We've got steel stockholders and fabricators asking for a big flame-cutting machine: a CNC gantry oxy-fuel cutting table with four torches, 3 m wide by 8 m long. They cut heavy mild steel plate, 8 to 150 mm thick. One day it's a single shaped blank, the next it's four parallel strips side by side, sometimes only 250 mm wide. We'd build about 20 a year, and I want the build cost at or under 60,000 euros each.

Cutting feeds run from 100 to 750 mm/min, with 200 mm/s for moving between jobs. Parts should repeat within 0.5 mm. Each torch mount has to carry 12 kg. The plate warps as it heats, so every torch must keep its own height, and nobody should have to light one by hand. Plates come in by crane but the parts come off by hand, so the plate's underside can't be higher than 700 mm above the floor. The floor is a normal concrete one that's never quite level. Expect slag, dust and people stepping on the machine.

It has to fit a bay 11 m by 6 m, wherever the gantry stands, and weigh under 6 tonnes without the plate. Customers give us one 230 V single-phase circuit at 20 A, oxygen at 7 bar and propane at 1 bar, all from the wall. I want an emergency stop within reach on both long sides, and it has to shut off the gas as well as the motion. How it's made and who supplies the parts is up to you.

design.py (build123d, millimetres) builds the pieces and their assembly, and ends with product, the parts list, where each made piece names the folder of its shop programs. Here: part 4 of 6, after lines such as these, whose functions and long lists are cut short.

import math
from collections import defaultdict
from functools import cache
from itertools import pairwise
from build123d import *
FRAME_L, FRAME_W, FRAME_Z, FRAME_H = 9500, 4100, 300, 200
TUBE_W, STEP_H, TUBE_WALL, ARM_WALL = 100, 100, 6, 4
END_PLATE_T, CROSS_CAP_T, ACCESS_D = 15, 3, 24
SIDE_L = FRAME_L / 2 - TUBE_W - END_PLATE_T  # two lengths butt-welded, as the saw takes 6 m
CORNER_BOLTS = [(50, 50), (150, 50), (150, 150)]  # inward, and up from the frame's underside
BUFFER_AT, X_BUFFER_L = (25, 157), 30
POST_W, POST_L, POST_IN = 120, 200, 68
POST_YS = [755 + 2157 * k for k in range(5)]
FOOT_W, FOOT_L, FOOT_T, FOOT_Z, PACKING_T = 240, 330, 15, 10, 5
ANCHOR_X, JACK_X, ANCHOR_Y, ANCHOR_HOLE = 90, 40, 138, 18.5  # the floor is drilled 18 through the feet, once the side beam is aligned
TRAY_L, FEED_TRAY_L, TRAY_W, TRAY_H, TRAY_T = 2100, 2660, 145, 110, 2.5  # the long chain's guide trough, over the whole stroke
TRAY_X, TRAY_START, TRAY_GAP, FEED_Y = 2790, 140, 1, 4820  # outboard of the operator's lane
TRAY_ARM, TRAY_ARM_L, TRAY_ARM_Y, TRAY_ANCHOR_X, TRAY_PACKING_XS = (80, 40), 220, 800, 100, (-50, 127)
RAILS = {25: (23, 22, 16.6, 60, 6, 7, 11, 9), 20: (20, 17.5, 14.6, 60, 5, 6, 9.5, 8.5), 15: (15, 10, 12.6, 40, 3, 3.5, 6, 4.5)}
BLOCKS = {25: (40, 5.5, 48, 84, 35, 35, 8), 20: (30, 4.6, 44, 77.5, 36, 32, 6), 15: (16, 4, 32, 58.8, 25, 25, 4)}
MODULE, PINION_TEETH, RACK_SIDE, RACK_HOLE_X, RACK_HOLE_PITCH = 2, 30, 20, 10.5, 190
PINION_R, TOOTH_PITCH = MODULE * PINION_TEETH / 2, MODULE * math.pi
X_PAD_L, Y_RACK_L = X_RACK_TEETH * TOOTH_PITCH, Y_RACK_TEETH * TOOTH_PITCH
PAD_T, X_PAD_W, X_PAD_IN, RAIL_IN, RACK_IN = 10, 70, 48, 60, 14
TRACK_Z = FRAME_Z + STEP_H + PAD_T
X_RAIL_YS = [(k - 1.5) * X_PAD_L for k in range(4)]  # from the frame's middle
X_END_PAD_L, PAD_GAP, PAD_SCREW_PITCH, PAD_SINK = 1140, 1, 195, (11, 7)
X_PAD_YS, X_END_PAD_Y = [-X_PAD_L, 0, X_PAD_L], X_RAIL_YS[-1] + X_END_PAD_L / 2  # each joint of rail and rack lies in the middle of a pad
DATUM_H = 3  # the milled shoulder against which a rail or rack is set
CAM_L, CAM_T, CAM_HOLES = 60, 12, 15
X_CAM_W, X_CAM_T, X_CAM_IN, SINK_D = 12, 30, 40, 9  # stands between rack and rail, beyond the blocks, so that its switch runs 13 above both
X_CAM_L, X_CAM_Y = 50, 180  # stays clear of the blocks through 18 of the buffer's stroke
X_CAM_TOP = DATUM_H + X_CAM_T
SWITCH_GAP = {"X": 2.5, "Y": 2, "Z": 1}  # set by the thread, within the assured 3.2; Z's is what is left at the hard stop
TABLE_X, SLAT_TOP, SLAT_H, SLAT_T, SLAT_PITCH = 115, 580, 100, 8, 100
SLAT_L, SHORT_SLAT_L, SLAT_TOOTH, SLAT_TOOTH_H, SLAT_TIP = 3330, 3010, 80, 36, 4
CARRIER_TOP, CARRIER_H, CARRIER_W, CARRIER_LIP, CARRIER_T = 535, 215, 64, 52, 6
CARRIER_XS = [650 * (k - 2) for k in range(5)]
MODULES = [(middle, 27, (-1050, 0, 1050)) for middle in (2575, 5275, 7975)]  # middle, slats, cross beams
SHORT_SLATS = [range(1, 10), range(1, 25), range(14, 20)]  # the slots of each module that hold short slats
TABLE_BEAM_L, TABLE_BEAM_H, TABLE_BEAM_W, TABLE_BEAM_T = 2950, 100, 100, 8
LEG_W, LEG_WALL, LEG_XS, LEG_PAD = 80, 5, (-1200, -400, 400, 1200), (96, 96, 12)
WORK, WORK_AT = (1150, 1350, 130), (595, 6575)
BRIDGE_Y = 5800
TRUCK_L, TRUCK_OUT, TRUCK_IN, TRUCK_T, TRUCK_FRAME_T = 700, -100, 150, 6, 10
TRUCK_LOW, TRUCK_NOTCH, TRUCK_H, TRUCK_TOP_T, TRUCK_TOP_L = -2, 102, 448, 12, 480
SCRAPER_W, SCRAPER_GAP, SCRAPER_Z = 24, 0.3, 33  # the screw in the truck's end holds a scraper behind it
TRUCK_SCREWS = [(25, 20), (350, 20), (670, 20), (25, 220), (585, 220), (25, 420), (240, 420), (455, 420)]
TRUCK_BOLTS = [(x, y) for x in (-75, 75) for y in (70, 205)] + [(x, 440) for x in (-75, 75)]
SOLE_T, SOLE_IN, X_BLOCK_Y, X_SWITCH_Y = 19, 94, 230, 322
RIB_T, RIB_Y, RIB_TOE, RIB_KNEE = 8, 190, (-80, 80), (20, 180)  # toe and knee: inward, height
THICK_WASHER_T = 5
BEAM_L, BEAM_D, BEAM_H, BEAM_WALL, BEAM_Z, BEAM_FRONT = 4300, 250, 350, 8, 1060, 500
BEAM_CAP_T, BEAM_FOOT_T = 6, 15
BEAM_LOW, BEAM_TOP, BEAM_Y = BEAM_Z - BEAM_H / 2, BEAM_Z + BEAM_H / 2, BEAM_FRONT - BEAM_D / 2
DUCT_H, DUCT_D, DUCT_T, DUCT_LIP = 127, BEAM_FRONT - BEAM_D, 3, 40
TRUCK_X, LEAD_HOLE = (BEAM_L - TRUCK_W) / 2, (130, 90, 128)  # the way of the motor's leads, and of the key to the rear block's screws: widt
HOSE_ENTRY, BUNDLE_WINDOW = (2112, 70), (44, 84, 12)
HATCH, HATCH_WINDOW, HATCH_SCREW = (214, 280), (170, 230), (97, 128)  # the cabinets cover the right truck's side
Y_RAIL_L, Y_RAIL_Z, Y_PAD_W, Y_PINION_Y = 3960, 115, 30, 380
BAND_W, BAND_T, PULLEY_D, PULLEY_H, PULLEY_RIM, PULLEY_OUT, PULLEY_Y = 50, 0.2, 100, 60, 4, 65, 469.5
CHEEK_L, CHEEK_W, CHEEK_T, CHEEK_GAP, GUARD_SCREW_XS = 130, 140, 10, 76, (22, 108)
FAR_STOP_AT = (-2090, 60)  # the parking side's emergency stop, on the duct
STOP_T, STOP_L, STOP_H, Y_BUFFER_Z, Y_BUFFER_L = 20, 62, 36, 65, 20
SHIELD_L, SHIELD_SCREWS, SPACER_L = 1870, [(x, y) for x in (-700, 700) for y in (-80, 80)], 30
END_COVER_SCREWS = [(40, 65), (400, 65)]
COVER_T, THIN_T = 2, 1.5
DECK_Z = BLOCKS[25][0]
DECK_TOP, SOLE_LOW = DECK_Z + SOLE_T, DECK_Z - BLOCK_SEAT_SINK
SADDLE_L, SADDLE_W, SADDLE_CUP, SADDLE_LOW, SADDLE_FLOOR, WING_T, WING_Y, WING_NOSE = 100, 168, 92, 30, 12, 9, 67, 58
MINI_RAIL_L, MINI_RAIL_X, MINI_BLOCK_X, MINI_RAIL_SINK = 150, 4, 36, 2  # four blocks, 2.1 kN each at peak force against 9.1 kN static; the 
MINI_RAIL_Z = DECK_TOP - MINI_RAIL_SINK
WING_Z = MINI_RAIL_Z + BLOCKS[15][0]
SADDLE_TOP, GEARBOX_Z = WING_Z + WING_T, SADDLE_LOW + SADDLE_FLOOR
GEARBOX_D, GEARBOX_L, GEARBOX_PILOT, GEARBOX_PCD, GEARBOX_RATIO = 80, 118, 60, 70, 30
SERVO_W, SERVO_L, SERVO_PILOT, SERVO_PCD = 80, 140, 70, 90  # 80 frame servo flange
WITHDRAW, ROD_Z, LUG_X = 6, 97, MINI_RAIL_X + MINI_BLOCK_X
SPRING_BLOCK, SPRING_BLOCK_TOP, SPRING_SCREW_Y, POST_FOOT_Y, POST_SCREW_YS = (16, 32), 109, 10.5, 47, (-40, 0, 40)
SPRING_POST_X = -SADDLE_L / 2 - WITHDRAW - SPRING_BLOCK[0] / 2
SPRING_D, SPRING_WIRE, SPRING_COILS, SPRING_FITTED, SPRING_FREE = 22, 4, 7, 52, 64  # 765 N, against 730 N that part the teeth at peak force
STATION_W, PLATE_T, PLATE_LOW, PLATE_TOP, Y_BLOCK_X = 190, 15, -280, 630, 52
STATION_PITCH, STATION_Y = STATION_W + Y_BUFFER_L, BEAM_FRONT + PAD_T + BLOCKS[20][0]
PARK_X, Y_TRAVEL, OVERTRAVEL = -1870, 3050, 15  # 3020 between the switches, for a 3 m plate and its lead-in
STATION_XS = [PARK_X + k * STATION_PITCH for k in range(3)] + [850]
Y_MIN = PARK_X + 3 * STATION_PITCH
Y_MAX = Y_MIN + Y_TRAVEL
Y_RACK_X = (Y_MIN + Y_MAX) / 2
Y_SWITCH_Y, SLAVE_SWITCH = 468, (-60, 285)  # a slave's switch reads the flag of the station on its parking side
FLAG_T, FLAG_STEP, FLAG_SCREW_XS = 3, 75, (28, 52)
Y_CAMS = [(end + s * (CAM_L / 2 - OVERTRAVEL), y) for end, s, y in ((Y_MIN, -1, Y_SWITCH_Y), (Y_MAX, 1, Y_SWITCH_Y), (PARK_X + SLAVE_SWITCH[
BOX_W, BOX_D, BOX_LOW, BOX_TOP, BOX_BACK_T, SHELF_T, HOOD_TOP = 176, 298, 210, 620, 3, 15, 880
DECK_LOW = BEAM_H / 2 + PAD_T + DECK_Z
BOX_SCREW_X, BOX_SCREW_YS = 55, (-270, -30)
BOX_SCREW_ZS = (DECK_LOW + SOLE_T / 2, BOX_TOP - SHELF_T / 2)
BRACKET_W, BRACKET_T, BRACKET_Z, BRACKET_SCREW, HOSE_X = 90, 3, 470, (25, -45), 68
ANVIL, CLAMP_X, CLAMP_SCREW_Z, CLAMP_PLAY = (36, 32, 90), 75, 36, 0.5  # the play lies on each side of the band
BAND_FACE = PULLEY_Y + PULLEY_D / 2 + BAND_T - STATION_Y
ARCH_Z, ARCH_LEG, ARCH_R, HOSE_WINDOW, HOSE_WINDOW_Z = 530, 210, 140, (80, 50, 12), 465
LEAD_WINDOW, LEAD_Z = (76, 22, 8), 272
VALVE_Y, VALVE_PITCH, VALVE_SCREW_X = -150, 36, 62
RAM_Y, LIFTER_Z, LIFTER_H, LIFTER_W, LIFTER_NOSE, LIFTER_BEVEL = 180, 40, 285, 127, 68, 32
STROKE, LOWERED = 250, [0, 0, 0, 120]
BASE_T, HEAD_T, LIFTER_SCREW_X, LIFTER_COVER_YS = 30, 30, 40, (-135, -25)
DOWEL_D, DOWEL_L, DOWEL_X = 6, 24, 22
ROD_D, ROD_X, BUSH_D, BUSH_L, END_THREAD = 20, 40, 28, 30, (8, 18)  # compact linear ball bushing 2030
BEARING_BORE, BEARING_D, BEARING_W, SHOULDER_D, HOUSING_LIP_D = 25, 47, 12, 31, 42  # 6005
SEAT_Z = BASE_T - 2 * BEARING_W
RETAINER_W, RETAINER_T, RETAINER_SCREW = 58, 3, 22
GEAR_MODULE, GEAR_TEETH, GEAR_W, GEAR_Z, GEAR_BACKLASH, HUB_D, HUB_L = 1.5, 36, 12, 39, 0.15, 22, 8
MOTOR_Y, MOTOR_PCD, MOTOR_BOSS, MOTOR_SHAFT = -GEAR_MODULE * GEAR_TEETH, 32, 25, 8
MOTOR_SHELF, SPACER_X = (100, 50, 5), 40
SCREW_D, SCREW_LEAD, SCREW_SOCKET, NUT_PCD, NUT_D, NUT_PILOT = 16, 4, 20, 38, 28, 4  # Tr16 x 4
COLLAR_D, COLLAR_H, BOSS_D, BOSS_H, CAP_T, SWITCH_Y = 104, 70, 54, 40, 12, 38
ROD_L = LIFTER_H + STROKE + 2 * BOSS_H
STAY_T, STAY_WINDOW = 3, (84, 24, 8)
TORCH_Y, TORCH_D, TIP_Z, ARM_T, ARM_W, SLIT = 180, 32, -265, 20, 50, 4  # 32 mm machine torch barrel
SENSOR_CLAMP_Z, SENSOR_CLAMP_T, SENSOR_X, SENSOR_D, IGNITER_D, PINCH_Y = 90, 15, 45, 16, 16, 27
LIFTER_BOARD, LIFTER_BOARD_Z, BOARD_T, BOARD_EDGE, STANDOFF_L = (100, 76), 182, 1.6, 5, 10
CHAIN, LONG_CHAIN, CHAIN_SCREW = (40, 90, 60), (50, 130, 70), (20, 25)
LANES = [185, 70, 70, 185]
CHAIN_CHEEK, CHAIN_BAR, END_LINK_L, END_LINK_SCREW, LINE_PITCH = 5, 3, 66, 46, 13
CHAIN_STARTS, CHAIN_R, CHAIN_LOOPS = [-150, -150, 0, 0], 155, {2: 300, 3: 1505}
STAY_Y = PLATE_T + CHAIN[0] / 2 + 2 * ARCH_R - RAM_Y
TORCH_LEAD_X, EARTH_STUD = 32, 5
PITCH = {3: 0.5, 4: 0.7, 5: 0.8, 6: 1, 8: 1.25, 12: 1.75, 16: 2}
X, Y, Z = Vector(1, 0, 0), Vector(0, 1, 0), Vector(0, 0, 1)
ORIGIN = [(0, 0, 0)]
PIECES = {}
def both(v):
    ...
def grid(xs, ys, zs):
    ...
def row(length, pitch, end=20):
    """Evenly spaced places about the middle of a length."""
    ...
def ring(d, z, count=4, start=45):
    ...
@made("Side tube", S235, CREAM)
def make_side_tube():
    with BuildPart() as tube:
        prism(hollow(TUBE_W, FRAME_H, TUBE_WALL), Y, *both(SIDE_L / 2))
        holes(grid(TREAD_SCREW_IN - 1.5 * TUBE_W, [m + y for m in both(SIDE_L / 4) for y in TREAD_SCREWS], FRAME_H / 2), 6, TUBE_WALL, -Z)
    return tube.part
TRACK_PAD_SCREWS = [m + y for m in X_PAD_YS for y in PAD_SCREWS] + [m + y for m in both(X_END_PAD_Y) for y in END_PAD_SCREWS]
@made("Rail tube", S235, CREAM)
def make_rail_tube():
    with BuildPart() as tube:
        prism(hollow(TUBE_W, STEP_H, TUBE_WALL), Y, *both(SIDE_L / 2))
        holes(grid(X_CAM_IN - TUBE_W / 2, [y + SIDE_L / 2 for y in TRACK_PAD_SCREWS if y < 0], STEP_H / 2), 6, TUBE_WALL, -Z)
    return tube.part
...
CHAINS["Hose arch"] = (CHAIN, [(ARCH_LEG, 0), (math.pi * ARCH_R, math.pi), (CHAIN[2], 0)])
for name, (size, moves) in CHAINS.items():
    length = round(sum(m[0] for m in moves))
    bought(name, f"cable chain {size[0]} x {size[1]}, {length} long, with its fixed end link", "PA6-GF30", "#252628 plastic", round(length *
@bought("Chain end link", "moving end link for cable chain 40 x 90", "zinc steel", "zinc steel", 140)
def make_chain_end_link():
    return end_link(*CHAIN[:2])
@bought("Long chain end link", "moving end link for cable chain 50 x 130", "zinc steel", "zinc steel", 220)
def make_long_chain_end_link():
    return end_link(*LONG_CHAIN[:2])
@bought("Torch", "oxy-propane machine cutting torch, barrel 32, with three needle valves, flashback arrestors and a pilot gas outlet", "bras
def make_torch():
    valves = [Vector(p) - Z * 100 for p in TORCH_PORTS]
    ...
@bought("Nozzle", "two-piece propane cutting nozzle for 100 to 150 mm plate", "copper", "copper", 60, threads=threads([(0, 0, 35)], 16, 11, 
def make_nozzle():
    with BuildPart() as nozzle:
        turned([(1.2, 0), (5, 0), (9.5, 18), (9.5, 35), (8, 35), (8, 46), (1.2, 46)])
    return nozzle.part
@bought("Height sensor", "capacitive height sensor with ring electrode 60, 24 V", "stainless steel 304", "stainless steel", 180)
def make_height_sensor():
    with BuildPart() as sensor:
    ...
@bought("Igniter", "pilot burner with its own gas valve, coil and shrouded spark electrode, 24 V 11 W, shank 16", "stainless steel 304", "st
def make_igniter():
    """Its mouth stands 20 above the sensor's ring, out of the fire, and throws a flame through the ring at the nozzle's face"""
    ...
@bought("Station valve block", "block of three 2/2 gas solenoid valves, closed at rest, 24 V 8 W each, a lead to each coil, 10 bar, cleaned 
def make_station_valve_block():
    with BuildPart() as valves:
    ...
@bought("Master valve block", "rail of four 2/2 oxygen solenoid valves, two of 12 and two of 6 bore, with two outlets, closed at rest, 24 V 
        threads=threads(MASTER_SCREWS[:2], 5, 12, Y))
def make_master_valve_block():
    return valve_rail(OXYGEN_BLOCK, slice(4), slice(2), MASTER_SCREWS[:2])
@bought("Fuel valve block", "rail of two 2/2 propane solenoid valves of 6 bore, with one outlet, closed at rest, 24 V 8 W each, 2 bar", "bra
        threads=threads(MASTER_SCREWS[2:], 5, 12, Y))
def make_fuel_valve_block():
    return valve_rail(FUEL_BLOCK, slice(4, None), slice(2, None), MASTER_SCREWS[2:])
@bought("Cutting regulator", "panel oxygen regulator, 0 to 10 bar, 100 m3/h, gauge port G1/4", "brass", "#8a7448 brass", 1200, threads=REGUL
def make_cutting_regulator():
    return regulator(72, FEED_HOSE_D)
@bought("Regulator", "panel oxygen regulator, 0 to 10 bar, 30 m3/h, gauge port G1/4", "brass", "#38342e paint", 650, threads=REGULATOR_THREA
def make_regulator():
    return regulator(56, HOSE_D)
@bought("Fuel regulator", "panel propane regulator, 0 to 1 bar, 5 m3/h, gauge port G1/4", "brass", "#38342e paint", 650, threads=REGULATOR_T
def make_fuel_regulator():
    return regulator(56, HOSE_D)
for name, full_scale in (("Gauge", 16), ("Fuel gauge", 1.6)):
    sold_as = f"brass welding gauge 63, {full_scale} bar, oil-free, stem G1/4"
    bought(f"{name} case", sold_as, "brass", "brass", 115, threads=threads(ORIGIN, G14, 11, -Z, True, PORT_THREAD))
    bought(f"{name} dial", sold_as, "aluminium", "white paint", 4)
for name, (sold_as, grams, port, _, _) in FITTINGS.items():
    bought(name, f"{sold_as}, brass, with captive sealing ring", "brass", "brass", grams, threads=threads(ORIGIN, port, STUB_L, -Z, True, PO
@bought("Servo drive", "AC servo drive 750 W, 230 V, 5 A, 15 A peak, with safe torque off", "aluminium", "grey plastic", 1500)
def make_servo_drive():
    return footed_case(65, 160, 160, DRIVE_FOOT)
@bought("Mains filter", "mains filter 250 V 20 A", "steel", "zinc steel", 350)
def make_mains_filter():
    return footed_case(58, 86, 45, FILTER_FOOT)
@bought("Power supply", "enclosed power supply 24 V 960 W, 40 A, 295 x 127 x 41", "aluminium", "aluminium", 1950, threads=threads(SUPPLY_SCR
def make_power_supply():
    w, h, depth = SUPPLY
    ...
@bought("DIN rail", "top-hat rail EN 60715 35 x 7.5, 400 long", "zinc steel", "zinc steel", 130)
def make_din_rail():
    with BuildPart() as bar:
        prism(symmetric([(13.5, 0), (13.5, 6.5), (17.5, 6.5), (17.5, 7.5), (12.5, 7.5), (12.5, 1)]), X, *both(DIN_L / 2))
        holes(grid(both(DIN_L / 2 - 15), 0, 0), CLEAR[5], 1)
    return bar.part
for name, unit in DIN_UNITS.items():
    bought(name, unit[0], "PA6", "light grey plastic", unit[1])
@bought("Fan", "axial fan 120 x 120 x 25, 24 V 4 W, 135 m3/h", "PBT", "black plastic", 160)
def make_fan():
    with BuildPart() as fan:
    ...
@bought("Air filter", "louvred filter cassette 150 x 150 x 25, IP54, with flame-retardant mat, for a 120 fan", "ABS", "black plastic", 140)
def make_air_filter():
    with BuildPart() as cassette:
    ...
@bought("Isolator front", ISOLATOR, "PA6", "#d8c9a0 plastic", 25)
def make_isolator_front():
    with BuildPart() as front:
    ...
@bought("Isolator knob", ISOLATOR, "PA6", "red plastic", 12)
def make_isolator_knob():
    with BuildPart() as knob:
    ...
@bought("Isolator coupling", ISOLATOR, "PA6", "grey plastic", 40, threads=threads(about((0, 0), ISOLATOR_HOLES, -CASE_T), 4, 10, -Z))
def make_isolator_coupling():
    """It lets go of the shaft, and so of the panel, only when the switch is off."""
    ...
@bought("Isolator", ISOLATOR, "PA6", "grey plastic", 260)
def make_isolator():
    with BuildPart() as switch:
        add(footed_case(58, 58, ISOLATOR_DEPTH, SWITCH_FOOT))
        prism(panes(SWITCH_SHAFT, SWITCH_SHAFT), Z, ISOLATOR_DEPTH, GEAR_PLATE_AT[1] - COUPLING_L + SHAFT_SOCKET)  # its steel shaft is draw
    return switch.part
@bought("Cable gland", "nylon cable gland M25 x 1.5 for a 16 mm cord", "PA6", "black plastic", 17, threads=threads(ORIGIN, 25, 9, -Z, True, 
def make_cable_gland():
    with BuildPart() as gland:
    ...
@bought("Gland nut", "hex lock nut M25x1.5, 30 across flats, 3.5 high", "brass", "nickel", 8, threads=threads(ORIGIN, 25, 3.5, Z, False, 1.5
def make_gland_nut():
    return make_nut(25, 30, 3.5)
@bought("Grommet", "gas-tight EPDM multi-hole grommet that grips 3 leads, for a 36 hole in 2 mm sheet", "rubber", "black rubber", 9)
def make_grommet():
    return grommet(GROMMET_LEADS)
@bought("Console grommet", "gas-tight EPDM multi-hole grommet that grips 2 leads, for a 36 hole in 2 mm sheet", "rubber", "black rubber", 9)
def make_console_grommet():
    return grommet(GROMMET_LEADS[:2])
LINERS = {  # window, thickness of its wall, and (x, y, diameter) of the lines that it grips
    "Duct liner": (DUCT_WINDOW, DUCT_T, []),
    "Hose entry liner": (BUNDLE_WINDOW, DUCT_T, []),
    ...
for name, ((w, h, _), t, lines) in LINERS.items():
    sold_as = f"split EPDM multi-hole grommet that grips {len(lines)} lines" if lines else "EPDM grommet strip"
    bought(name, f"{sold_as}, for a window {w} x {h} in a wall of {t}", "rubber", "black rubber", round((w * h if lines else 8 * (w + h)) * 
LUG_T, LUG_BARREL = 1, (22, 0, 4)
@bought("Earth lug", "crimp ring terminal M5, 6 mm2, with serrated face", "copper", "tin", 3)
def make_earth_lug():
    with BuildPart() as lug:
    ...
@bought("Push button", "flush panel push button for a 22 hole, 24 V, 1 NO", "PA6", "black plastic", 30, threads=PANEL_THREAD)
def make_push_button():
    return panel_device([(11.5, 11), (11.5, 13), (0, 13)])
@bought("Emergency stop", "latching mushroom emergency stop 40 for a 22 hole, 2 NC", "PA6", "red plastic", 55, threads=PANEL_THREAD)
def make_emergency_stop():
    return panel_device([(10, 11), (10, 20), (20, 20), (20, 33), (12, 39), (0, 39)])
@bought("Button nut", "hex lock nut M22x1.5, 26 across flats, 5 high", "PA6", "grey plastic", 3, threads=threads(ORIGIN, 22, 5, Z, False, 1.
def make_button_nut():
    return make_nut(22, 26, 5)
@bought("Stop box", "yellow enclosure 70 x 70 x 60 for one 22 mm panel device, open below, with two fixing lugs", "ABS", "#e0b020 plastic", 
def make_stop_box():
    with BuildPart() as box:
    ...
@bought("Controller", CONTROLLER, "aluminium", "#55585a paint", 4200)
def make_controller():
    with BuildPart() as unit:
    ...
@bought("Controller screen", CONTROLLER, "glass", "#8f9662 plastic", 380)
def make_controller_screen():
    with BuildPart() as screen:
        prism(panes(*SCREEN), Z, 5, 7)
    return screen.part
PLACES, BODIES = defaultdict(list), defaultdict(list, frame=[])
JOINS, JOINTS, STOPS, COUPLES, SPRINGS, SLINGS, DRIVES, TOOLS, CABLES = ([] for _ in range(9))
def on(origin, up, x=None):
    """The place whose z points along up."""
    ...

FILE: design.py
class Stage:
    """A stage of the assembly: its copies are placed in one frame, and are fitted in the order of the calls."""

    def __init__(self, body, frame=Location(), steps=None):
        self.body, self.frame, self.steps = body, frame, [] if steps is None else steps

    def at(self, point):
        return [round(v, 4) for v in (self.frame * Pos(Vector(point))).position]

    def along(self, way):
        return [round(v, 6) for v in (self.frame * Pos(Vector(way))).position - self.frame.position]

    def within(self, place=Location(), body=None):
        return Stage(body or self.body, self.frame * place, self.steps)

    def aside(self, place=Location(), body=None):
        return Stage(body or self.body, self.frame * place)

    def copies(self, name, places, body=None):
        names = []
        for place in places:
            PLACES[name].append(self.frame * (place if isinstance(place, Location) else Pos(Vector(place))))
            names.append(f"{name}-{len(PLACES[name])}")
        BODIES[body or self.body] += names
        return names

    def step(self, names, *path):
        """The copies come in along the path, which is given from their place outward."""
        way = {"path": [self.along(m) for m in path]} if len(path) > 1 else {"from": self.along(path[0].normalized()), "travel": round(path[0].length, 1)}
        self.steps.append({"put": list(names), **way})

    def put(self, name, places, *path, body=None, **joins):
        """Fits copies in one step; weld=[...] and the like join each to its own copy of that list, or to all of them."""
        names = self.copies(name, places, body)
        self.step(names, *path)
        for kind, others in joins.items():
            pairs = zip(names, others) if len(names) == len(others) else ((a, b) for a in names for b in others)
            JOINS.extend([a, b, kind] for a, b in pairs)
        return names

    def mount(self, group, name, *path):
        self.steps.append({"group": name, "steps": group.steps})
        self.step(["@" + name], *path)

    def screws(self, kind, m, length, points, way, *path, body=None):
        """Screws whose heads bear at the points and look along way; they come straight in, or along the path."""
        name = f"{kind} M{m}x{length}" + " with thread lock" * (kind in LOCKED_KINDS)
        PIECES[name] = {"bought": f"{SCREW_KINDS[kind]} M{m}x{length}"}
        return self.put(name, [on(p, way) for p in points], *(path or [way * (length + 2)]), body=body)

    def nuts(self, m, points, way, *path):
        return self.put(f"Nut M{m}", [on(p, way) for p in points], *path)

    def clinch(self, sheet, m, points, way):
        """Nuts that are pressed into the face of a sheet that looks along way."""
        self.put(f"Clinch nut M{m}", [on(p, way) for p in points], way * 5, press=sheet)

    def liner(self, name, face, way, x):
        """Lines a window from the face that looks along way."""
        self.put(name, [on(Vector(face) - way * LINERS[name][1], way, x)], way * (LINERS[name][1] + 5))

    def earth(self, sheet, t, face, way, x):
        """A pressed-in stud on a bare patch of the sheet, with a lug that points along x. Gives the lug's stage."""
        lug = self.within(on(face, way, x))
        JOINS.append([*lug.screws("Earth stud", EARTH_STUD, 12, [(0, 0, -t)], Z, Z * 14), *sheet, "press"])
        lug.put("Earth lug", ORIGIN, Z * 14)
        lug.nuts(EARTH_STUD, [(0, 0, LUG_T)], Z, Z * 14)
        return lug

    def joint(self, name, kind, base, at, axis, **more):
        JOINTS.append({"name": name, "type": kind, "on": base, "moves": self.body, "at": self.at(at), "axis": self.along(axis), **more})

    def guide(self, name, size, place, screws, blocks, shift=100):
        """A rail with its blocks, given as (place along it, body); they are shifted to reach the screws under them."""
        guide = self.within(place)
        runners = [c for x, body in blocks for c in guide.copies(f"{name} block", [(x, 0, 0)], body)]
        guide.step(guide.copies(f"{name} rail", ORIGIN) + runners, Z * 60)
        for hidden in (False, True):
            if xs := [x for x in screws if any(abs(x - b) < BLOCKS[size][3] / 2 + 6 for b, _ in blocks) == hidden]:
                guide.screws("Cap screw", RAILS[size][4], {25: 20, 20: 16, 15: 12}[size], grid(xs, 0, RAILS[size][1] - RAILS[size][7]), Z, Z * 40)
                if hidden:
                    self.steps[-1]["aside"] = {c: guide.along(X * shift) for c in runners}

    def switches(self, tips, way, nut):
        """Limit switches that are screwed in from the side of their lock nut, which lies at that distance from the tip."""
        out = way if nut > SWITCH_L / 2 + 5 else -way
        self.put("Limit switch", [on(p, way) for p in tips], out * 70)
        self.put("Switch nut", [on(Vector(p) + way * nut, out, X) for p in tips], out * 45)

    def lug(self, place):
        """An earth lug that is screwed to a bare patch of thick metal. Gives its stage."""
        lug = self.within(place)
        lug.put("Earth lug", ORIGIN, Z * 10)
        lug.screws("Button screw", 5, 10, [(0, 0, LUG_T)], Z)
        return lug

    def bearings(self, z, outer, inner, housing):
        """Two bearings, pressed in one upon the other; gives their inner rings."""
        rings = []
        for k in range(2):
            place = [(0, 0, z + k * BEARING_W)]
            unit = self.copies("Bearing outer ring", place, outer) + self.copies("Bearing inner ring", place, inner)
            self.step(unit, Z * 60)
            JOINS.append([unit[0], housing, "press"])
            rings.append(unit[1])
        return rings

    def board(self, name, size, place):
        seat = self.within(place)
        seat.put("Standoff", board_holes(size), Z * 10)
        seat.put(name, [(0, 0, STANDOFF_L)], Z * 20)
        seat.screws("Cap screw", 3, 6, board_holes(size, STANDOFF_L + BOARD_T), Z)
        return seat

    def chain(self, name, place, moving, *path):
        """A cable chain, screwed down at its first link and, if it moves, to that body by an end link."""
        (height, _, _), moves = CHAINS[name]
        chain, last = self.within(place), walk(moves, math.inf)[0]
        self.put(name, [place], *path)
        chain.screws("Button screw", 5, 10, grid(CHAIN_SCREW[0], both(CHAIN_SCREW[1]), CHAIN_BAR - height / 2), Z, Z * 90)
        if moving:
            end = chain.within(Pos(last.X, 0, last.Y), moving)
            end.put("Chain end link" if height == CHAIN[0] else "Long chain end link", ORIGIN, X * -80, Z * 10)
            end.screws("Button screw", 5, 10, grid(-END_LINK_SCREW, both(CHAIN_SCREW[1]), CHAIN_BAR - height / 2), Z, Z * 45)
        return chain


def side(s, y=0, z=0):
    """The frame of one side of the machine, whose x runs inward from the outer face: s is -1 for the parking side."""
    return Pos(s * FRAME_W / 2, y, z) * Rot(0, 0, 90 + 90 * s)


SIDES = {-1: "left", 1: "right"}
STATIONS = [f"station {k + 1}" for k in range(4)]
shop = Stage("frame")
bridge = shop.within(Pos(0, BRIDGE_Y, 0), "bridge")
far_stop = bridge.within(Pos(*FAR_STOP_AT, BEAM_LOW + DUCT_H))
ANCHORED, TRACK_BUFFERS = [], []


def side_beam(s):
    beam, halves = shop.aside(side(s, FRAME_L / 2)), both(SIDE_L / 2)
    posts_y = [-s * (y - FRAME_L / 2) for y in POST_YS]
    tall, low = [], []
    for y in halves:
        tall += beam.put("Side tube", [(1.5 * TUBE_W, y, FRAME_Z + FRAME_H / 2)], Z * 300, weld=tall[:])
    for k, y in enumerate(halves):
        low += beam.put("Mirrored rail tube" if k else "Rail tube", [(TUBE_W / 2, y, FRAME_Z + STEP_H / 2)], X * -200, weld=[tall[k], *low])
    for k, y in enumerate(both(SIDE_L + END_PLATE_T / 2)):
        beam.put("Side end plate", [(0, y, FRAME_Z)], Y * (200 * k - 100), weld=[tall[k], low[k]])
    caps = beam.put("Post cap", grid(TUBE_W, posts_y, FRAME_Z), Z * -100, weld=[low[y > 0] for y in posts_y])
    JOINS.extend([cap, tall[y > 0], "weld"] for cap, y in zip(caps, posts_y))
    posts = beam.put("Post", grid(POST_IN, posts_y, FOOT_Z + FOOT_T), Z * -100, weld=caps)
    beam.put("Post foot", grid(POST_IN, posts_y, FOOT_Z), Z * -100, weld=posts)
    site, rows = shop.within(side(s, FRAME_L / 2) * Pos(POST_IN, 0, 0)), [y + v for y in posts_y for v in both(ANCHOR_Y)]
    ANCHORED.extend(site.put("Packing strip", grid(0, rows, 0), Z * 100))  # bedded in grout
    site.mount(beam, f"{SIDES[s]} side beam", Z * 600)
    site.nuts(16, grid(both(JACK_X), rows, FOOT_Z + FOOT_T), Z, Z * 100)
    site.screws("Hex bolt", 16, 50, grid(both(JACK_X), rows, PACKING_T + 50), Z, Z * 100)  # they level the rail
    ANCHORED.extend(site.screws("Stud", 16, 70, grid(both(ANCHOR_X), rows, 70), Z))  # anchors, bonded in through the feet; drawn from the floor up
    site.nuts(16, grid(both(ANCHOR_X), rows, FOOT_Z + FOOT_T), Z, Z * 100)
    if s > 0:
        EARTHS["frame"] = site.lug(on(Vector(FOOT_EARTH) + (0, posts_y[0], FOOT_Z), Z, -X))

def frame():
    for s in SIDES:
        side_beam(s)
    for s in SIDES:
        track = shop.within(side(s, FRAME_L / 2))
        blocks = [-s * (BRIDGE_Y + TRUCK_L / 2 - FRAME_L / 2) + y for y in both(X_BLOCK_Y)]
        for name, ys in (("Track pad", X_PAD_YS), ("Track end pad", both(X_END_PAD_Y))):
            track.put(name, grid(X_PAD_IN, ys, TRACK_Z), Z * 200)  # their ribs are set to a wire, and the seats shimmed level; the shims are left out
        track.screws("Cap screw", 6, 16, grid(X_CAM_IN, TRACK_PAD_SCREWS, TRACK_Z + DATUM_H - PAD_SINK[1]), Z)
        for y in X_RAIL_YS:
            track.guide("Track", 25, on((RAIL_IN, y, TRACK_Z), Z, Y), TRACK_SCREWS, [(b - y, "bridge") for b in blocks if abs(b - y) < X_PAD_L / 2])
            rack_copy = track.put("Track rack", [(RACK_IN, y, TRACK_Z)], Z * 120)
            track.screws("Cap screw", 6, 20, grid(RACK_IN + RACK_HOLE_X, [y + v for v in TRACK_RACK_SCREWS], TRACK_Z + RACK_SIDE - RACK_SINK), Z)
            if abs(sum(blocks) / 2 - y) < X_PAD_L / 2:
                MESHES[SIDES[s]] = (rack_copy[0], sum(blocks) / 2)
        flags = both(FRAME_L / 2 - X_CAM_Y)
        track.put("Limit flag", grid(X_CAM_IN, flags, TRACK_Z + DATUM_H), Z * 50)
        track.screws("Sunk screw", 4, 40, grid(X_CAM_IN, [y + v for y in flags for v in both(CAM_HOLES)], TRACK_Z + X_CAM_TOP), Z)
        for end in both(1):
            TRACK_BUFFERS.extend(track.put("Track buffer", [on((BUFFER_AT[0], end * SIDE_L, FRAME_Z + BUFFER_AT[1]), Y * -end)], Y * -end * 20))
    for name, place in (("Rear cross member", Pos(0, TUBE_W / 2, 0)), ("Cross member", Pos(0, FRAME_L - TUBE_W / 2, 0) * Rot(0, 0, 180))):
        end = shop.within(place * Pos(0, 0, FRAME_Z + FRAME_H / 2))
        member = end.aside()
        tube = member.put(name, ORIGIN, Z * 100)
        for s in SIDES:
            member.put("Cross member cap", [side(s)], X * s * 50, weld=tube)
        end.mount(member, name.lower(), Y * -300)
        end.screws("Cap screw", 12, 25, [(s * (FRAME_W / 2 - x), TUBE_W / 2 - TUBE_WALL, z - FRAME_H / 2) for s in SIDES for x, z in CORNER_BOLTS], -Y, Y * -2 * TUBE_W)
    for k, y in enumerate(TRAY_YS):
        site = shop.within(Pos(TRAY_X, y, TRAY_Z))
        length = site.aside()
        tray = length.put("Feed tray" if y == FEED_TRAY_Y else "Chain tray", ORIGIN, Z * 50)
        length.put("Tray arm", grid(0, both(TRAY_ARM_Y), -TRAY_ARM[1] / 2), Z * -50, weld=tray)
        if y == FEED_TRAY_Y:
            length.clinch(tray, 5, TRAY_CHAIN_SCREWS, -Z)
            length.liner("Tray liner", (TRAY_W / 2, *TRAY_WINDOW_AT), X, Y)
        if y > FEED_TRAY_Y:
            length.put("Glide shelf", [(0, 0, TRAY_T)], Z * 200, weld=tray)
        ANCHORED.extend(site.put("Packing strip", [on(p, Z, Y) for p in grid(TRAY_PACKING_XS, both(TRAY_ARM_Y), -TRAY_Z)], Z * 50))  # bedded in grout, they level the trough
        site.mount(length, f"trough {k + 1}", Z * 500)
        ANCHORED.extend(site.screws("Stud", 8, 55, grid(TRAY_ANCHOR_X, both(TRAY_ARM_Y), 55 - TRAY_Z), Z))
        site.nuts(8, grid(TRAY_ANCHOR_X, both(TRAY_ARM_Y), 0), Z, Z * 50)


MESHES, EARTHS = {}, {}


def table():
    bearers = []
    for n, (middle, count, beams) in enumerate(MODULES):
        site = shop.within(Pos(TABLE_X, middle, 0))
        module, top = site.aside(), CARRIER_TOP - CARRIER_H
        gussets, feet = [], []
        for y in beams:
            trestle = module.aside(Pos(0, y, 0))
            beam = trestle.put("Table beam", [on((0, TABLE_BEAM_W / 2, top - TABLE_BEAM_H / 2), -Y, X)], Z * 100)
            legs = trestle.put("Table leg", grid(LEG_XS, 0, PACKING_T + LEG_PAD[2]), Z * -50, weld=beam)
            feet += trestle.put("Table foot", grid(LEG_XS, 0, PACKING_T), Z * -50, weld=legs)
            gussets.append(trestle.put("Carrier gusset", grid(CARRIER_XS, 0, top), Z * 50, weld=beam))
            module.mount(trestle, f"trestle {len(PLACES['Table beam'])}", Z * 500)
        carriers = module.put("Slat carrier", [Pos(x, 0, top) * Rot(0, 0, 180 * (x > 0)) for x in CARRIER_XS], Z * 200)
        JOINS.extend([c, g, "weld"] for four in gussets for c, g in zip(carriers, four))
        strips = site.put("Packing strip", [Pos(x, y) * Rot(0, 0, 90) for y in beams for x in LEG_XS], Z * 50)  # bedded in grout, they level the table
        ANCHORED.extend(strips)
        site.mount(module, f"table module {n + 1}", Z * 700)
        JOINS.extend([foot, strip, "weld"] for foot, strip in zip(feet, strips))  # tacked on site, so that a swinging plate cannot push the table off them
        for name, short in (("Slat", False), ("Short slat", True)):
            ys = [y for k, y in enumerate(slots(count)) if (k in SHORT_SLATS[n]) == short]
            slats = site.put(name, grid(short * (SLAT_L - SHORT_SLAT_L) / 2, ys, SLAT_TOP - SLAT_H), Z * 150)
            JOINS.extend([a, c, "rests"] for a in slats for c in carriers)
            bearers += [a for a, y in zip(slats, ys) if abs(middle + y - WORK_AT[1]) < WORK[1] / 2]
    return bearers


def rack_drive(seat, name, joint, sense):
    """Servo, gearbox and pinion on their sprung saddle. sense: 1 if the joint moves along the seat's +y."""
    saddle = seat.aside(body=f"{name} saddle")
    rack_copy, run = MESHES[name]
    shaft, rotor = saddle.within(Rot(0, 0, -math.degrees(run / PINION_R)), f"{name} pinion"), saddle.within(body=f"{name} rotor")
    for y in both(WING_Y):
        seat.guide("Saddle", 15, Pos(MINI_RAIL_X, y, MINI_RAIL_Z), MINI_RAIL_SCREWS, [])
    for x in both(-MINI_BLOCK_X):
        seat.put("Saddle block", grid(MINI_RAIL_X + x, both(WING_Y), MINI_RAIL_Z), X * -300, body=saddle.body)  # run on from their keepers
    plate = saddle.put("Drive saddle", ORIGIN, Z * 50)
    gearbox = saddle.copies("Gearbox housing", ORIGIN) + shaft.copies("Gearbox output", ORIGIN) + rotor.copies("Gearbox input", ORIGIN)
    saddle.step(gearbox, Z * 100)
    saddle.screws("Cap screw", 6, 20, ring(GEARBOX_PCD, SADDLE_LOW), -Z)
    shaft.put("Pinion key", ORIGIN, X * 8, Z * -40, press=gearbox[1:2])
    pinion = shaft.put("Pinion", ORIGIN, Z * -50)
    shaft.put("Large washer", ORIGIN, Z * -10)
    shaft.screws("Button screw", 8, 16, ORIGIN, -Z)
    servo = saddle.copies("Servo motor", ORIGIN) + rotor.copies("Servo rotor", ORIGIN)
    saddle.step(servo, Z * 50)
    JOINS.append([servo[1], gearbox[2], "clamp"])
    rotor.screws("Cap screw", 5, 16, [HUB_SCREW], Y, Y * 60)
    saddle.screws("Cap screw", 6, 20, ring(SERVO_PCD, SERVO_Z + 10), Z)
    lug = saddle.put("Tension lug", [(LUG_X, WING_Y, ROD_Z)], Y * 50)
    saddle.screws("Cap screw", 5, 35, grid(LUG_X, LUG_SCREW_YS, SPRING_BLOCK_TOP), Z)
    way_in = (Z * 70, X * -300) if joint == "X" else (Z * 500,)
    seat.mount(saddle, f"{name} drive", *way_in)
    seat.screws("Cap screw", 3, 12, WING_SCREWS, Z, *way_in, body=saddle.body)
    half, tensioner = SPRING_BLOCK[0] / 2, seat.aside()
    spring_x = LUG_X - half - SPRING_FITTED

    def rod(x):
        return [(x, WING_Y, ROD_Z)]

    post = tensioner.put("Tension post", [on(*rod(SPRING_POST_X), X, Y)], Z * 50)
    tensioner.screws("Stud", 8, 135, rod(SPRING_POST_X - half), -X)
    tensioner.nuts(8, rod(SPRING_POST_X + half), X, X * 120)
    tensioner.nuts(8, rod(spring_x - 2 - NUTS[8][1]), X, X * 100)  # sets the force
    tensioner.put("Large washer", [on(*rod(spring_x - 2), X)], X * 90)
    spring = tensioner.put("Mesh spring", [on(*rod(spring_x), X)], X * 90)
    seat.mount(tensioner, f"{name} tensioner", X * -150)
    seat.screws("Cap screw", 5, 60, grid(SPRING_POST_X, POST_SCREW_YS, SPRING_BLOCK_TOP), Z)
    stop = seat.nuts(8, rod(LUG_X + half), X, X * 30, Y * 40, X * -400)  # sets the depth of mesh
    seat.nuts(8, rod(LUG_X + half + NUTS[8][1]), X, X * 30, Y * 40, X * -400)
    saddle.joint(f"{name} mesh", "slide", seat.body, (0, 0, WING_Z), X, range=[-WITHDRAW, 0])
    shaft.joint(shaft.body, "hinge", saddle.body, (0, 0, GEARBOX_Z), Z)
    rotor.joint(rotor.body, "hinge", saddle.body, (0, 0, SERVO_Z), Z)
    STOPS.extend([{"joint": f"{name} mesh", "at": 0, "between": lug + stop}, {"joint": f"{name} mesh", "at": -WITHDRAW, "between": plate + post}])
    SPRINGS.append({"copy": spring[0], "from": [seat.body, seat.at(*rod(spring_x))], "to": [saddle.body, seat.at(*rod(LUG_X - half))]})
    COUPLES.append({"follows": shaft.body, "drive": joint, "ratio": -sense * math.degrees(1 / PINION_R), "between": [pinion[0], rack_copy], "unit": True})
    COUPLES.append({"follows": rotor.body, "drive": shaft.body, "ratio": GEARBOX_RATIO, "between": [gearbox[2], gearbox[1]], "unit": True})
    DRIVES.append({"joint": joint, "by": servo, "rated": 1400, "peak": 2000, "speed": 200, "brake": False})  # the torque limits set in the servo drive; motor and gearing give 2250 N
    SERVOS[name] = saddle


SERVOS, SEATS, TRUCK_ENDS = {}, {}, []


def truck(s):
    site = bridge.within(Pos(0, 0, TRACK_Z))
    box, inward, seat = site.aside(), X * -s, side(s, TRUCK_L / 2) * Pos(PINION_IN, 0, 0)

    def at(distance, y=0, z=0):
        return (s * (FRAME_W / 2 - distance), y, z)

    sole = box.put("Truck sole", [seat], Z * 50)
    back = box.put("Truck back", [side(s, TRUCK_T / 2)], Y * -50, weld=sole)
    nose = box.put(f"{SIDES[s].title()} truck nose", [at(0, TRUCK_L)], Y * 300, weld=sole)
    wall = box.put("Truck wall", [at(TRUCK_IN - TRUCK_T / 2)], inward * 50, weld=back + nose)
    for y in both(RIB_Y):
        box.put("Truck rib", [side(s, TRUCK_L / 2 + y)], inward * -50, weld=sole + wall)
    rim = box.put("Truck frame", [at(TRUCK_OUT + TRUCK_FRAME_T / 2)], inward * -50, weld=sole + back + nose)
    box.put("Pinion guard", [side(s, TRUCK_L / 2)], Z * -50, weld=rim)
    box.put("Truck top", [(s * TRUCK_X, 0, TRUCK_H)], Z * 50, weld=back + wall + rim)
    inner, tip = box.within(seat), X_CAM_TOP + SWITCH_GAP["X"]
    for end, (x, y, z) in zip(both(1), X_SWITCHES):
        inner.put("Rail scraper", [(RAIL_IN - PINION_IN, end * (TRUCK_L / 2 - 1.5 * TRUCK_T), 0)], Z * -80)
        inner.screws("Button screw", 5, 12, [(RAIL_IN - PINION_IN, end * TRUCK_L / 2, SCRAPER_Z)], Y * end)
        inner.put("Limit switch", [(x, y, tip)], Z * -130)
        inner.put("Switch nut", [(x, y, z)], Z * 56, Y * -end * 90, X * -300)
    site.mount(box, f"{SIDES[s]} truck", Z * 300)
    TRUCK_ENDS.extend(back + nose)
    SEATS[SIDES[s]] = drive = site.within(seat)
    drive.screws("Cap screw", 6, 25, SOLE_SCREWS, Z, Z * 50, X * -300)
    rack_drive(drive, SIDES[s], "X", -s)
    if s > 0:
        hatch = site.within(Pos(at(0, TRUCK_L)) * HATCH_PLANE.location)
        hatch.put("Truck hatch", ORIGIN, Z * 20)
        hatch.screws("Button screw", 5, 8, grid(*map(both, HATCH_SCREW), COVER_T), Z)


def beam_end(s):
    return Pos(s * BEAM_L / 2, PULLEY_Y, BEAM_Z) * Rot(0, 0, 90 - 90 * s)


def beam():
    box, racks_x = bridge.aside(), [Y_RACK_X + x for x in both(Y_RACK_L / 2)]
    tube = box.put("Beam", [(0, BEAM_Y, BEAM_Z)], Z * 50)
    floor = box.put("Duct floor", [(0, 0, BEAM_LOW)], Y * -100, weld=tube)
    duct = box.put("Cable duct", [(0, 0, BEAM_LOW)], Y * -300, weld=tube + floor)
    box.clinch(duct, 5, [Vector(p) + Z * (BEAM_LOW - DUCT_T) for k in range(4) for p in duct_screws(k)], -Z)
    for s in SIDES:
        cap = box.put("Beam cap", [(s * (BEAM_L - BEAM_CAP_T) / 2, 0, BEAM_LOW)], X * s * 50, weld=tube + duct)
        box.put("Beam foot", [(s * TRUCK_X, 0, BEAM_LOW - BEAM_FOOT_T)], Z * -50, weld=tube + cap)
        box.put("Pulley cheek", [beam_end(s) * Pos(0, 0, z) for z in GUARD_SCREW_ZS], X * s * 50, weld=cap)
        box.put("Cross rail pad", [on((s * Y_RAIL_L / 4, BEAM_FRONT + PAD_T, BEAM_Z + z), Y, Z) for z in both(Y_RAIL_Z)], Y * 50, weld=tube)
        box.put("Cross rack pad", [on((racks_x[s > 0], Y_PINION_Y + PINION_R + RACK_HOLE_X, BEAM_TOP + PAD_T), Z, Y)], Z * 50, weld=tube)
    reach = STATION_W / 2 + Y_BUFFER_L + STOP_T / 2
    box.put("Station stop", grid((PARK_X - reach, Y_MAX + reach), BEAM_FRONT, BEAM_Z + Y_BUFFER_Z), Y * 50, weld=tube)
    bridge.mount(box, "beam", Z * 300)
    for name, at in [*(("Duct liner", (CHAIN_STARTS[0] / 2, y)) for y in LANES[:2]), ("Hose entry liner", HOSE_ENTRY)]:
        bridge.liner(name, (*at, BEAM_LOW + DUCT_H), Z, X)
    EARTHS["beam"] = bridge.lug(Pos(0, BEAM_Y, BEAM_Z) * Pos(BEAM_EARTH))
    far_stop.put("Emergency stop", ORIGIN, Z * 60)
    far_stop.put("Button nut", [on((0, 0, -DUCT_T), -Z)], Z * -48, Y * 80, X * -200)
    for s in SIDES:
        heads = [(s * TRUCK_X + x, y, TRACK_Z + TRUCK_H - THICK_WASHER_T) for x, y in TRUCK_BOLTS]
        bridge.put("Thick washer", heads, Z * -110, X * s * 300)
        bridge.screws("Cap screw", 12, 30, heads, -Z, Z * -110, X * s * 300)
    bridge.put("Truck cover", [(-(BEAM_L + COVER_T) / 2, 0, TRACK_Z)], X * -50)
    bridge.screws("Button screw", 8, 12, [(-BEAM_L / 2 - COVER_T, y, TRACK_Z + z) for y, z in TRUCK_SCREWS], -X)
    for z in both(Y_RAIL_Z):
        bridge.guide("Cross", 20, on((0, BEAM_FRONT + PAD_T, BEAM_Z + z), Y, X), CROSS_SCREWS, [(m + x, body) for m, body in zip(STATION_XS, STATIONS) for x in both(Y_BLOCK_X)], 800)
    for x in racks_x:
        seat = bridge.within(on((x, Y_PINION_Y + PINION_R, BEAM_TOP + PAD_T), Z, Y))
        MESHES["cross"] = (seat.put("Cross rack", ORIGIN, Z * 50)[0], Y_RACK_X - STATION_XS[3])
        seat.screws("Cap screw", 6, 20, grid(RACK_HOLE_X, row(Y_RACK_L, RACK_HOLE_PITCH), RACK_SIDE - RACK_SINK), Z)
    bridge.put("Cross limit flag", [(*p, BEAM_TOP) for p in Y_CAMS], Z * 50)
    bridge.screws("Cap screw", 6, 12, [(*p, BEAM_TOP + CAM_T - 7) for p in Y_CAM_SCREWS], Z)
    bridge.put("Station buffer", [on((PARK_X - reach + STOP_T / 2, STATION_Y + PLATE_T / 2, BEAM_Z + Y_BUFFER_Z), X)], X * 25)
    for x in SHIELD_XS:
        shield = bridge.within(Pos(x, BEAM_Y, BEAM_LOW - SPACER_L - COVER_T))
        shield.put("Spacer", [(*p, COVER_T) for p in SHIELD_SCREWS], Z * -30)
        shield.put("Heat shield", ORIGIN, Z * -50)
        shield.screws("Cap screw", 5, 40, [(*p, 0) for p in SHIELD_SCREWS], -Z)
    for s, name in SIDES.items():
        site = bridge.within(beam_end(s) * Pos(PULLEY_OUT, 0, 0))
        wheel = site.aside(body=f"{name} pulley")
        pulley = wheel.put("Band pulley", ORIGIN, Z * 50)
        rings = wheel.bearings(-BEARING_W, wheel.body, "bridge", pulley[0])
        wheel.put("Bore circlip", [(0, 0, BEARING_W)], Z * 30, snap=pulley)
        axle = wheel.put("Pulley axle", ORIGIN, Z * -80, body="bridge", press=rings)
        wheel.put("Shaft circlip", [(0, 0, BEARING_W)], Z * 40, body="bridge", snap=axle)
        site.mount(wheel, wheel.body, X * 200)
        take_up = site.within(on((CHEEK_L - PULLEY_OUT, 0, 0), X, Z))
        take_up.put("Draw bar", ORIGIN, Z * 50)
        take_up.screws("Sunk screw", 4, 16, TAKE_UP_SCREWS, Z)
        take_up.screws("Cap screw", 5, 70, grid(GUARD_SCREW_ZS, 0, 0), Z)
        wheel.joint(wheel.body, "hinge", "bridge", (0, 0, 0), Z)


def lifter(site, k):
    """Everything that is built into the lifter's housing once its plates hang on the beam."""
    name, drop = f"Z{k + 1}", LOWERED[k]
    shelf_z = BASE_T + SPACER_L
    motor = site.aside(Pos(0, MOTOR_Y, 0))
    shaft = motor.within(Rot(0, 0, 180 / GEAR_TEETH), f"lift motor {k + 1}")
    face = [(0, 0, shelf_z + MOTOR_SHELF[2])]
    motor.put("Motor shelf", [(0, 0, shelf_z)], Z * 20)
    unit = motor.copies("Lift motor", face) + shaft.copies("Lift motor shaft", face)
    motor.step(unit, Z * 30)
    motor.screws("Button screw", 4, 10, ring(MOTOR_PCD, shelf_z), -Z)
    pinion = shaft.put("Motor gear", [(0, 0, GEAR_Z)], Z * -30)
    shaft.screws("Set screw", 4, 6, [(MOTOR_SHAFT / 2 - 1 + 6, 0, GEAR_Z + GEAR_W + HUB_L / 2)], X)
    site.put("Spacer", grid(both(SPACER_X), MOTOR_Y, BASE_T), Z * 20)
    site.mount(motor, shaft.body, Z * 30, X * 150)
    site.screws("Cap screw", 5, 45, grid(both(SPACER_X), MOTOR_Y, shelf_z + MOTOR_SHELF[2]), Z)

    lower, upper = (next(n for n, v in BELLOWS.items() if v == BOSS_H + length) for length in (drop, STROKE - drop))
    base, head = f"Lifter base-{k + 1}", f"Lifter head-{k + 1}"
    covers = site.put(lower, [(0, 0, -BOSS_H - drop)], Z * -45, glue=[base]) + site.put(upper, [(0, 0, LIFTER_H)], Z * 100, glue=[head])  # their other end folds are bonded to collar and cap, across the joint
    moving = site.within(Pos(0, 0, -BOSS_H - drop), f"ram {k + 1}")
    arm_z = -COLLAR_H - ARM_T
    moving.put("Ram rod", grid(both(ROD_X), 0, 0), Z * (ROD_L + 20))
    screw = moving.put("Lead screw", [(0, 0, BOSS_H - SCREW_SOCKET)], Z * ROD_L)
    foot = moving.aside()
    collar = foot.put("Ram collar", ORIGIN, Z * 20)
    foot.screws("Set screw", 6, 16, [(0, -SCREW_D / 2 - 16, BOSS_H - SCREW_SOCKET / 2)], -Y)  # tightened with the ram lowered, before the bellows is bonded to the collar
    moving.mount(foot, f"collar {k + 1}", Z * -60)
    moving.screws("Cap screw", 8, 35, ORIGIN, -Z, Z * -120)
    moving.put("Torch arm", [(0, 0, arm_z)], Z * -20)
    moving.screws("Cap screw", 8, 100, grid(both(ROD_X), 0, arm_z), -Z)
    cap = moving.put("Ram cap", [Pos(0, 0, ROD_L) * Rot(180, 0, 0)], Z * 60)
    moving.put("Hose stay", [(0, 0, ROD_L + CAP_T)], Z * 20)
    moving.screws("Cap screw", 8, 25, grid(both(ROD_X), 0, ROD_L + CAP_T + STAY_T), Z)
    moving.liner("Hose grip", (0, STAY_Y, ROD_L + CAP_T + STAY_T), Z, X)
    SLINGS.extend([c, site.body, moving.body] for c in covers)
    moving.joint(name, "slide", site.body, (0, 0, BOSS_H + drop + LIFTER_H / 2), Z, range=[drop - STROKE, drop])  # over the work, the height sensor ends the stroke sooner
    shaft.joint(shaft.body, "hinge", site.body, face[0], Z)
    STOPS.extend([{"joint": name, "at": drop, "between": [collar[0], base]}, {"joint": name, "at": drop - STROKE, "between": [cap[0], head]}])
    COUPLES.append({"follows": f"lift nut {k + 1}", "drive": name, "ratio": -360 / SCREW_LEAD, "between": [f"Lead screw nut-{k + 1}", screw[0]], "unit": True})
    COUPLES.append({"follows": shaft.body, "drive": f"lift nut {k + 1}", "ratio": -1, "between": [pinion[0], f"Nut wheel-{k + 1}"]})
    DRIVES.append({"joint": name, "by": unit, "rated": 400, "peak": 800, "speed": 28, "brake": False})  # the screw locks itself
    return moving


def torch(ram):
    arm_z = -COLLAR_H - ARM_T
    tip = ram.within(Pos(0, TORCH_Y, TIP_Z + BOSS_H))
    tip.put("Torch", ORIGIN, Z * 150, clamp=[f"Torch arm-{len(PLACES['Torch arm'])}"])
    ram.screws("Cap screw", 6, 45, [(ARM_W / 2, TORCH_Y + PINCH_Y, arm_z + ARM_T / 2)], X)
    holder, middle = tip.aside(), SENSOR_CLAMP_Z + SENSOR_CLAMP_T / 2
    holder.put("Sensor clamp", [(0, 0, SENSOR_CLAMP_Z)], Z * 20, clamp=[f"Torch-{len(PLACES['Torch'])}"])
    holder.put("Height sensor", ORIGIN, Z * -100)
    holder.put("Igniter", [(SENSOR_X, 0, 0)], Z * -100)
    for s, d in ((-1, SENSOR_D), (1, IGNITER_D)):
        holder.screws("Set screw", 6, 10, [(s * (SENSOR_X + d / 2 + 10), 0, middle)], X * s)
    tip.mount(holder, f"sensor holder {len(TOOLS) + 1}", Z * -80, Y * 100)
    tip.screws("Cap screw", 6, 45, [(ARM_W / 2, PINCH_Y, middle)], X)
    TOOLS.append({"on": tip.put("Nozzle", ORIGIN, Z * -50)[0], "at": tip.at((0, 0, 0)), "payload_kg": 12})
    return tip


def station(k):
    site = bridge.within(Pos(STATION_XS[k], STATION_Y, BEAM_Z), STATIONS[k])
    unit = site.aside()
    housing = unit.within(Pos(0, RAM_Y, LIFTER_Z))
    unit.put("Carriage plate", ORIGIN, Y * 20)
    unit.liner("Carriage liner", (0, PLATE_T, HOSE_WINDOW_Z), Y, X)
    unit.liner("Lifter seal", (0, PLATE_T, LEAD_Z), Y, X)
    unit.put("Station buffer", [on((STATION_W / 2, PLATE_T / 2, Y_BUFFER_Z), X)], X * 25)
    clamp = unit.within(on((CLAMP_X, BAND_FACE + CLAMP_PLAY * (k < 3), 0), Y), f"band clamp {k + 1}" if k < 3 else None)
    if k == 3:
        unit.nuts(8, [(CLAMP_X, PLATE_T, 0)], Y, Y * 20)  # locks the master's clamp shut
    else:
        clamp.joint(clamp.body, "screw", site.body, (0, 0, -BAND_FACE), -Z, pitch=PITCH[8], range=[0, 720 * CLAMP_PLAY / PITCH[8]])
    clamp.put("Band clamp knob", [(0, 0, THRUST_PAD_FLOOR + KNOB_STUD)], Z * 45)
    clamp.put("Band clamp pad", ORIGIN, Z * -20)
    unit.put("Band clamp jaw" if k < 3 else "Master clamp jaw", [on((CLAMP_X, 0, 0), Y, Z)], Y * -20)
    unit.screws("Cap screw", 6, 25, grid(CLAMP_X, PLATE_T, both(CLAMP_SCREW_Z)), Y)
    unit.board("Lifter board", LIFTER_BOARD, on((0, PLATE_T, LIFTER_BOARD_Z), Y, -X))
    base, head = housing.aside(), housing.aside()
    wheel = base.within(body=f"lift nut {k + 1}")
    plate = base.put("Lifter base", ORIGIN, Z * 20)
    base.put("Ram bush", grid(both(ROD_X), 0, 0), Z * 40, press=plate)
    rings = base.bearings(SEAT_Z, site.body, wheel.body, plate[0])
    base.put("Bearing retainer", [(0, 0, BASE_T)], Z * 20)
    base.screws("Button screw", 4, 10, [Vector(p) + Z * RETAINER_T for p in RETAINER_SCREWS], Z)
    hub = wheel.put("Nut wheel", ORIGIN, Z * 50, press=rings)
    wheel.put("Shaft circlip", [on((0, 0, SEAT_Z), -Z)], Z * -20, snap=hub)
    wheel.put("Lead screw nut", [(0, 0, GEAR_Z + GEAR_W)], Z * 20)
    wheel.screws("Cap screw", 5, 20, ring(NUT_PCD, GEAR_Z + GEAR_W + NUT_FLANGE, 3, 0), Z)
    wheel.joint(wheel.body, "hinge", site.body, (0, 0, SEAT_Z + BEARING_W), Z)
    reach = BOSS_H - SWITCH_GAP["Z"]
    base.switches([(0, SWITCH_Y, -reach)], Z, reach)
    plate = head.put("Lifter head", [Pos(0, 0, LIFTER_H) * Rot(0, 180, 0)], Z * 20)
    head.put("Ram bush", grid(both(ROD_X), 0, LIFTER_H - BUSH_L), Z * -40, press=plate)
    head.switches([(0, SWITCH_Y, LIFTER_H + reach)], -Z, reach)
    unit.mount(base, f"lifter base {k + 1}", Y * 50)
    unit.mount(head, f"lifter head {k + 1}", Y * 50)
    unit.screws("Cap screw", 8, 30, grid(both(LIFTER_SCREW_X), 0, LIFTER_SCREW_ZS), -Y)
    unit.put("Dowel", [on(Vector(p) - Y * DOWEL_L / 2, Y) for p in DOWELS], Y * -30, press=[f"Lifter {n}-{k + 1}" for n in ("base", "head")] * 2)
    site.mount(unit, site.body, Y * 100)
    site.screws("Cap screw", 5, 20, CARRIAGE_SCREWS, Y)
    seat = site.within(on((0, -DECK_FRONT, DECK_LOW - DECK_Z), Z, Y))
    deck = site.aside(Pos(0, SLAVE_SWITCH[1] - STATION_Y, DECK_LOW))
    deck.put("Station deck", [deck.frame.inverse() * seat.frame], Z * 20)
    if k < 2:
        deck.put("Station flag", ORIGIN, Z * -20)
        deck.screws("Button screw", 5, 12, grid(FLAG_SCREW_XS, 0, -FLAG_T), -Z)
    site.mount(deck, f"deck {k + 1}", Y * -400)
    site.screws("Cap screw", 6, 30, grid(both(BOX_SCREW_X), PLATE_T, BOX_SCREW_ZS[0]), Y)
    if k == 3:
        rack_drive(seat, "cross", "Y", -1)
    low = CAM_T - PAD_T + SWITCH_GAP["Y"]
    seat.switches([(*Y_SWITCHES[k < 3][:2], low)], Z, DECK_TOP - low)
    site.put("Valve shelf", [on((0, 0, BOX_TOP), Z, Y)], Z * 50)
    site.screws("Cap screw", 6, 30, grid(both(BOX_SCREW_X), PLATE_T, BOX_SCREW_ZS[1]), Y)
    tip = torch(lifter(housing, k))
    site.put("Station valve block", [(0, VALVE_Y, BOX_TOP)], Z * 50)
    site.screws("Cap screw", 5, 20, grid(both(VALVE_SCREW_X), VALVE_Y, BOX_TOP + 10), Z)
    rear = -BOX_D - BOX_BACK_T
    site.clinch(site.put("Station back", [(0, -BOX_D, 0)], Y * -50), 5, grid(both(BRACKET_SCREW[0]), -BOX_D, BRACKET_Z + BRACKET_SCREW[1]), Y)
    site.screws("Button screw", 5, 10, grid(both(BOX_SCREW_X), rear, BOX_SCREW_ZS), -Y)
    site.liner("Station liner", (-chain_way(k) * HOSE_X, rear, STATION_WINDOW_Z), -Y, X)
    bracket = site.put("Long chain bracket" if k in (1, 2) else "Short chain bracket", [(0, rear, BRACKET_Z)], Y * -50)
    site.clinch(bracket, 5, grid(0, [LANES[k] - STATION_Y + y for y in both(CHAIN_SCREW[1])], BRACKET_Z - BRACKET_T), -Z)
    site.screws("Button screw", 5, 10, grid(both(BRACKET_SCREW[0]), rear - BRACKET_T, BRACKET_Z + BRACKET_SCREW[1]), -Y)
    hood = site.aside(Pos(0, 0, BOX_TOP))
    wrapper = hood.put("Station hood", ORIGIN, Z * 20)
    for s in SIDES:
        site.put("Lifter cover", [Pos(0, RAM_Y, LIFTER_Z + LIFTER_H / 2) * Rot(0, 90 - 90 * s, 0)], Y * 8, X * s * 60, Y * 400)  # in from the front, between the torches
        site.screws("Button screw", 5, 10, grid(s * (LIFTER_W / 2 + THIN_T), [RAM_Y + y for y in LIFTER_COVER_YS], (LIFTER_Z + HEAD_T / 2, LIFTER_SCREW_ZS[1])), X * s)
        site.put("Station side", [(s * (BOX_W + THIN_T) / 2, 0, 0)], Z * 700)
        site.screws("Button screw", 5, 10, grid(s * (BOX_W / 2 + THIN_T), BOX_SCREW_YS, BOX_SCREW_ZS[0]), X * s)
        hood.put("Station hood side", [(s * (BOX_W + 3 * THIN_T) / 2, 0, 0)], X * s * 20, weld=wrapper)
    site.mount(hood, f"hood {k + 1}", Z * 300)
    for s in SIDES:
        site.screws("Button screw", 5, 10, grid(s * (BOX_W / 2 + 2 * THIN_T), BOX_SCREW_YS, BOX_SCREW_ZS[1]), X * s)
    arch = site.chain("Hose arch", on((0, PLATE_T + CHAIN[0] / 2, ARCH_Z), Y, Z), None, Z * 400)
    return site, arch, tip


def band(sites):
    shop.steps.append({"put": bridge.copies("Steel band", [(0, PULLEY_Y, BEAM_Z)]), "in_place": "threaded"})
    for s in SIDES:
        end = bridge.within(beam_end(s))
        end.put("Pulley guard", ORIGIN, X * 150)
        for v in both(1):
            end.screws("Button screw", 5, 10, grid(GUARD_SCREW_XS, v * (CHEEK_W / 2 + COVER_T), GUARD_SCREW_ZS), Y * v)
    bridge.put("Duct end cover", [(-BEAM_L / 2, 0, BEAM_LOW)], X * -20, Y * -600)
    bridge.screws("Button screw", 5, 10, [(-BEAM_L / 2 - COVER_T, y, BEAM_LOW + z) for y, z in END_COVER_SCREWS], -X)
    ahead = {}
    for k, site in reversed(list(enumerate(sites))):
        name, low = ("Y", Y_MIN - STATION_XS[3]) if k == 3 else (f"slave {k + 1}", 0)
        site.joint(name, "slide", "bridge", (0, 0, 0), X, range=[low, low + Y_TRAVEL], **({"after": dict(ahead)} if ahead else {}))
        ahead[name] = low + Y_TRAVEL
        STOPS.append({"joint": name, "at": low, "between": [f"Carriage plate-{k + 1}", f"Station buffer-{k + 1}"]})
        STOPS.append({"joint": name, "at": low + Y_TRAVEL, "between": [f"Station buffer-{k + 2}", "Station stop-2" if k == 3 else f"Carriage plate-{k + 2}"]})
    COUPLES.append({"follows": "right pulley", "drive": "left pulley", "between": ["Band pulley-2", "Band pulley-1"], "belt": "Steel band-1"})
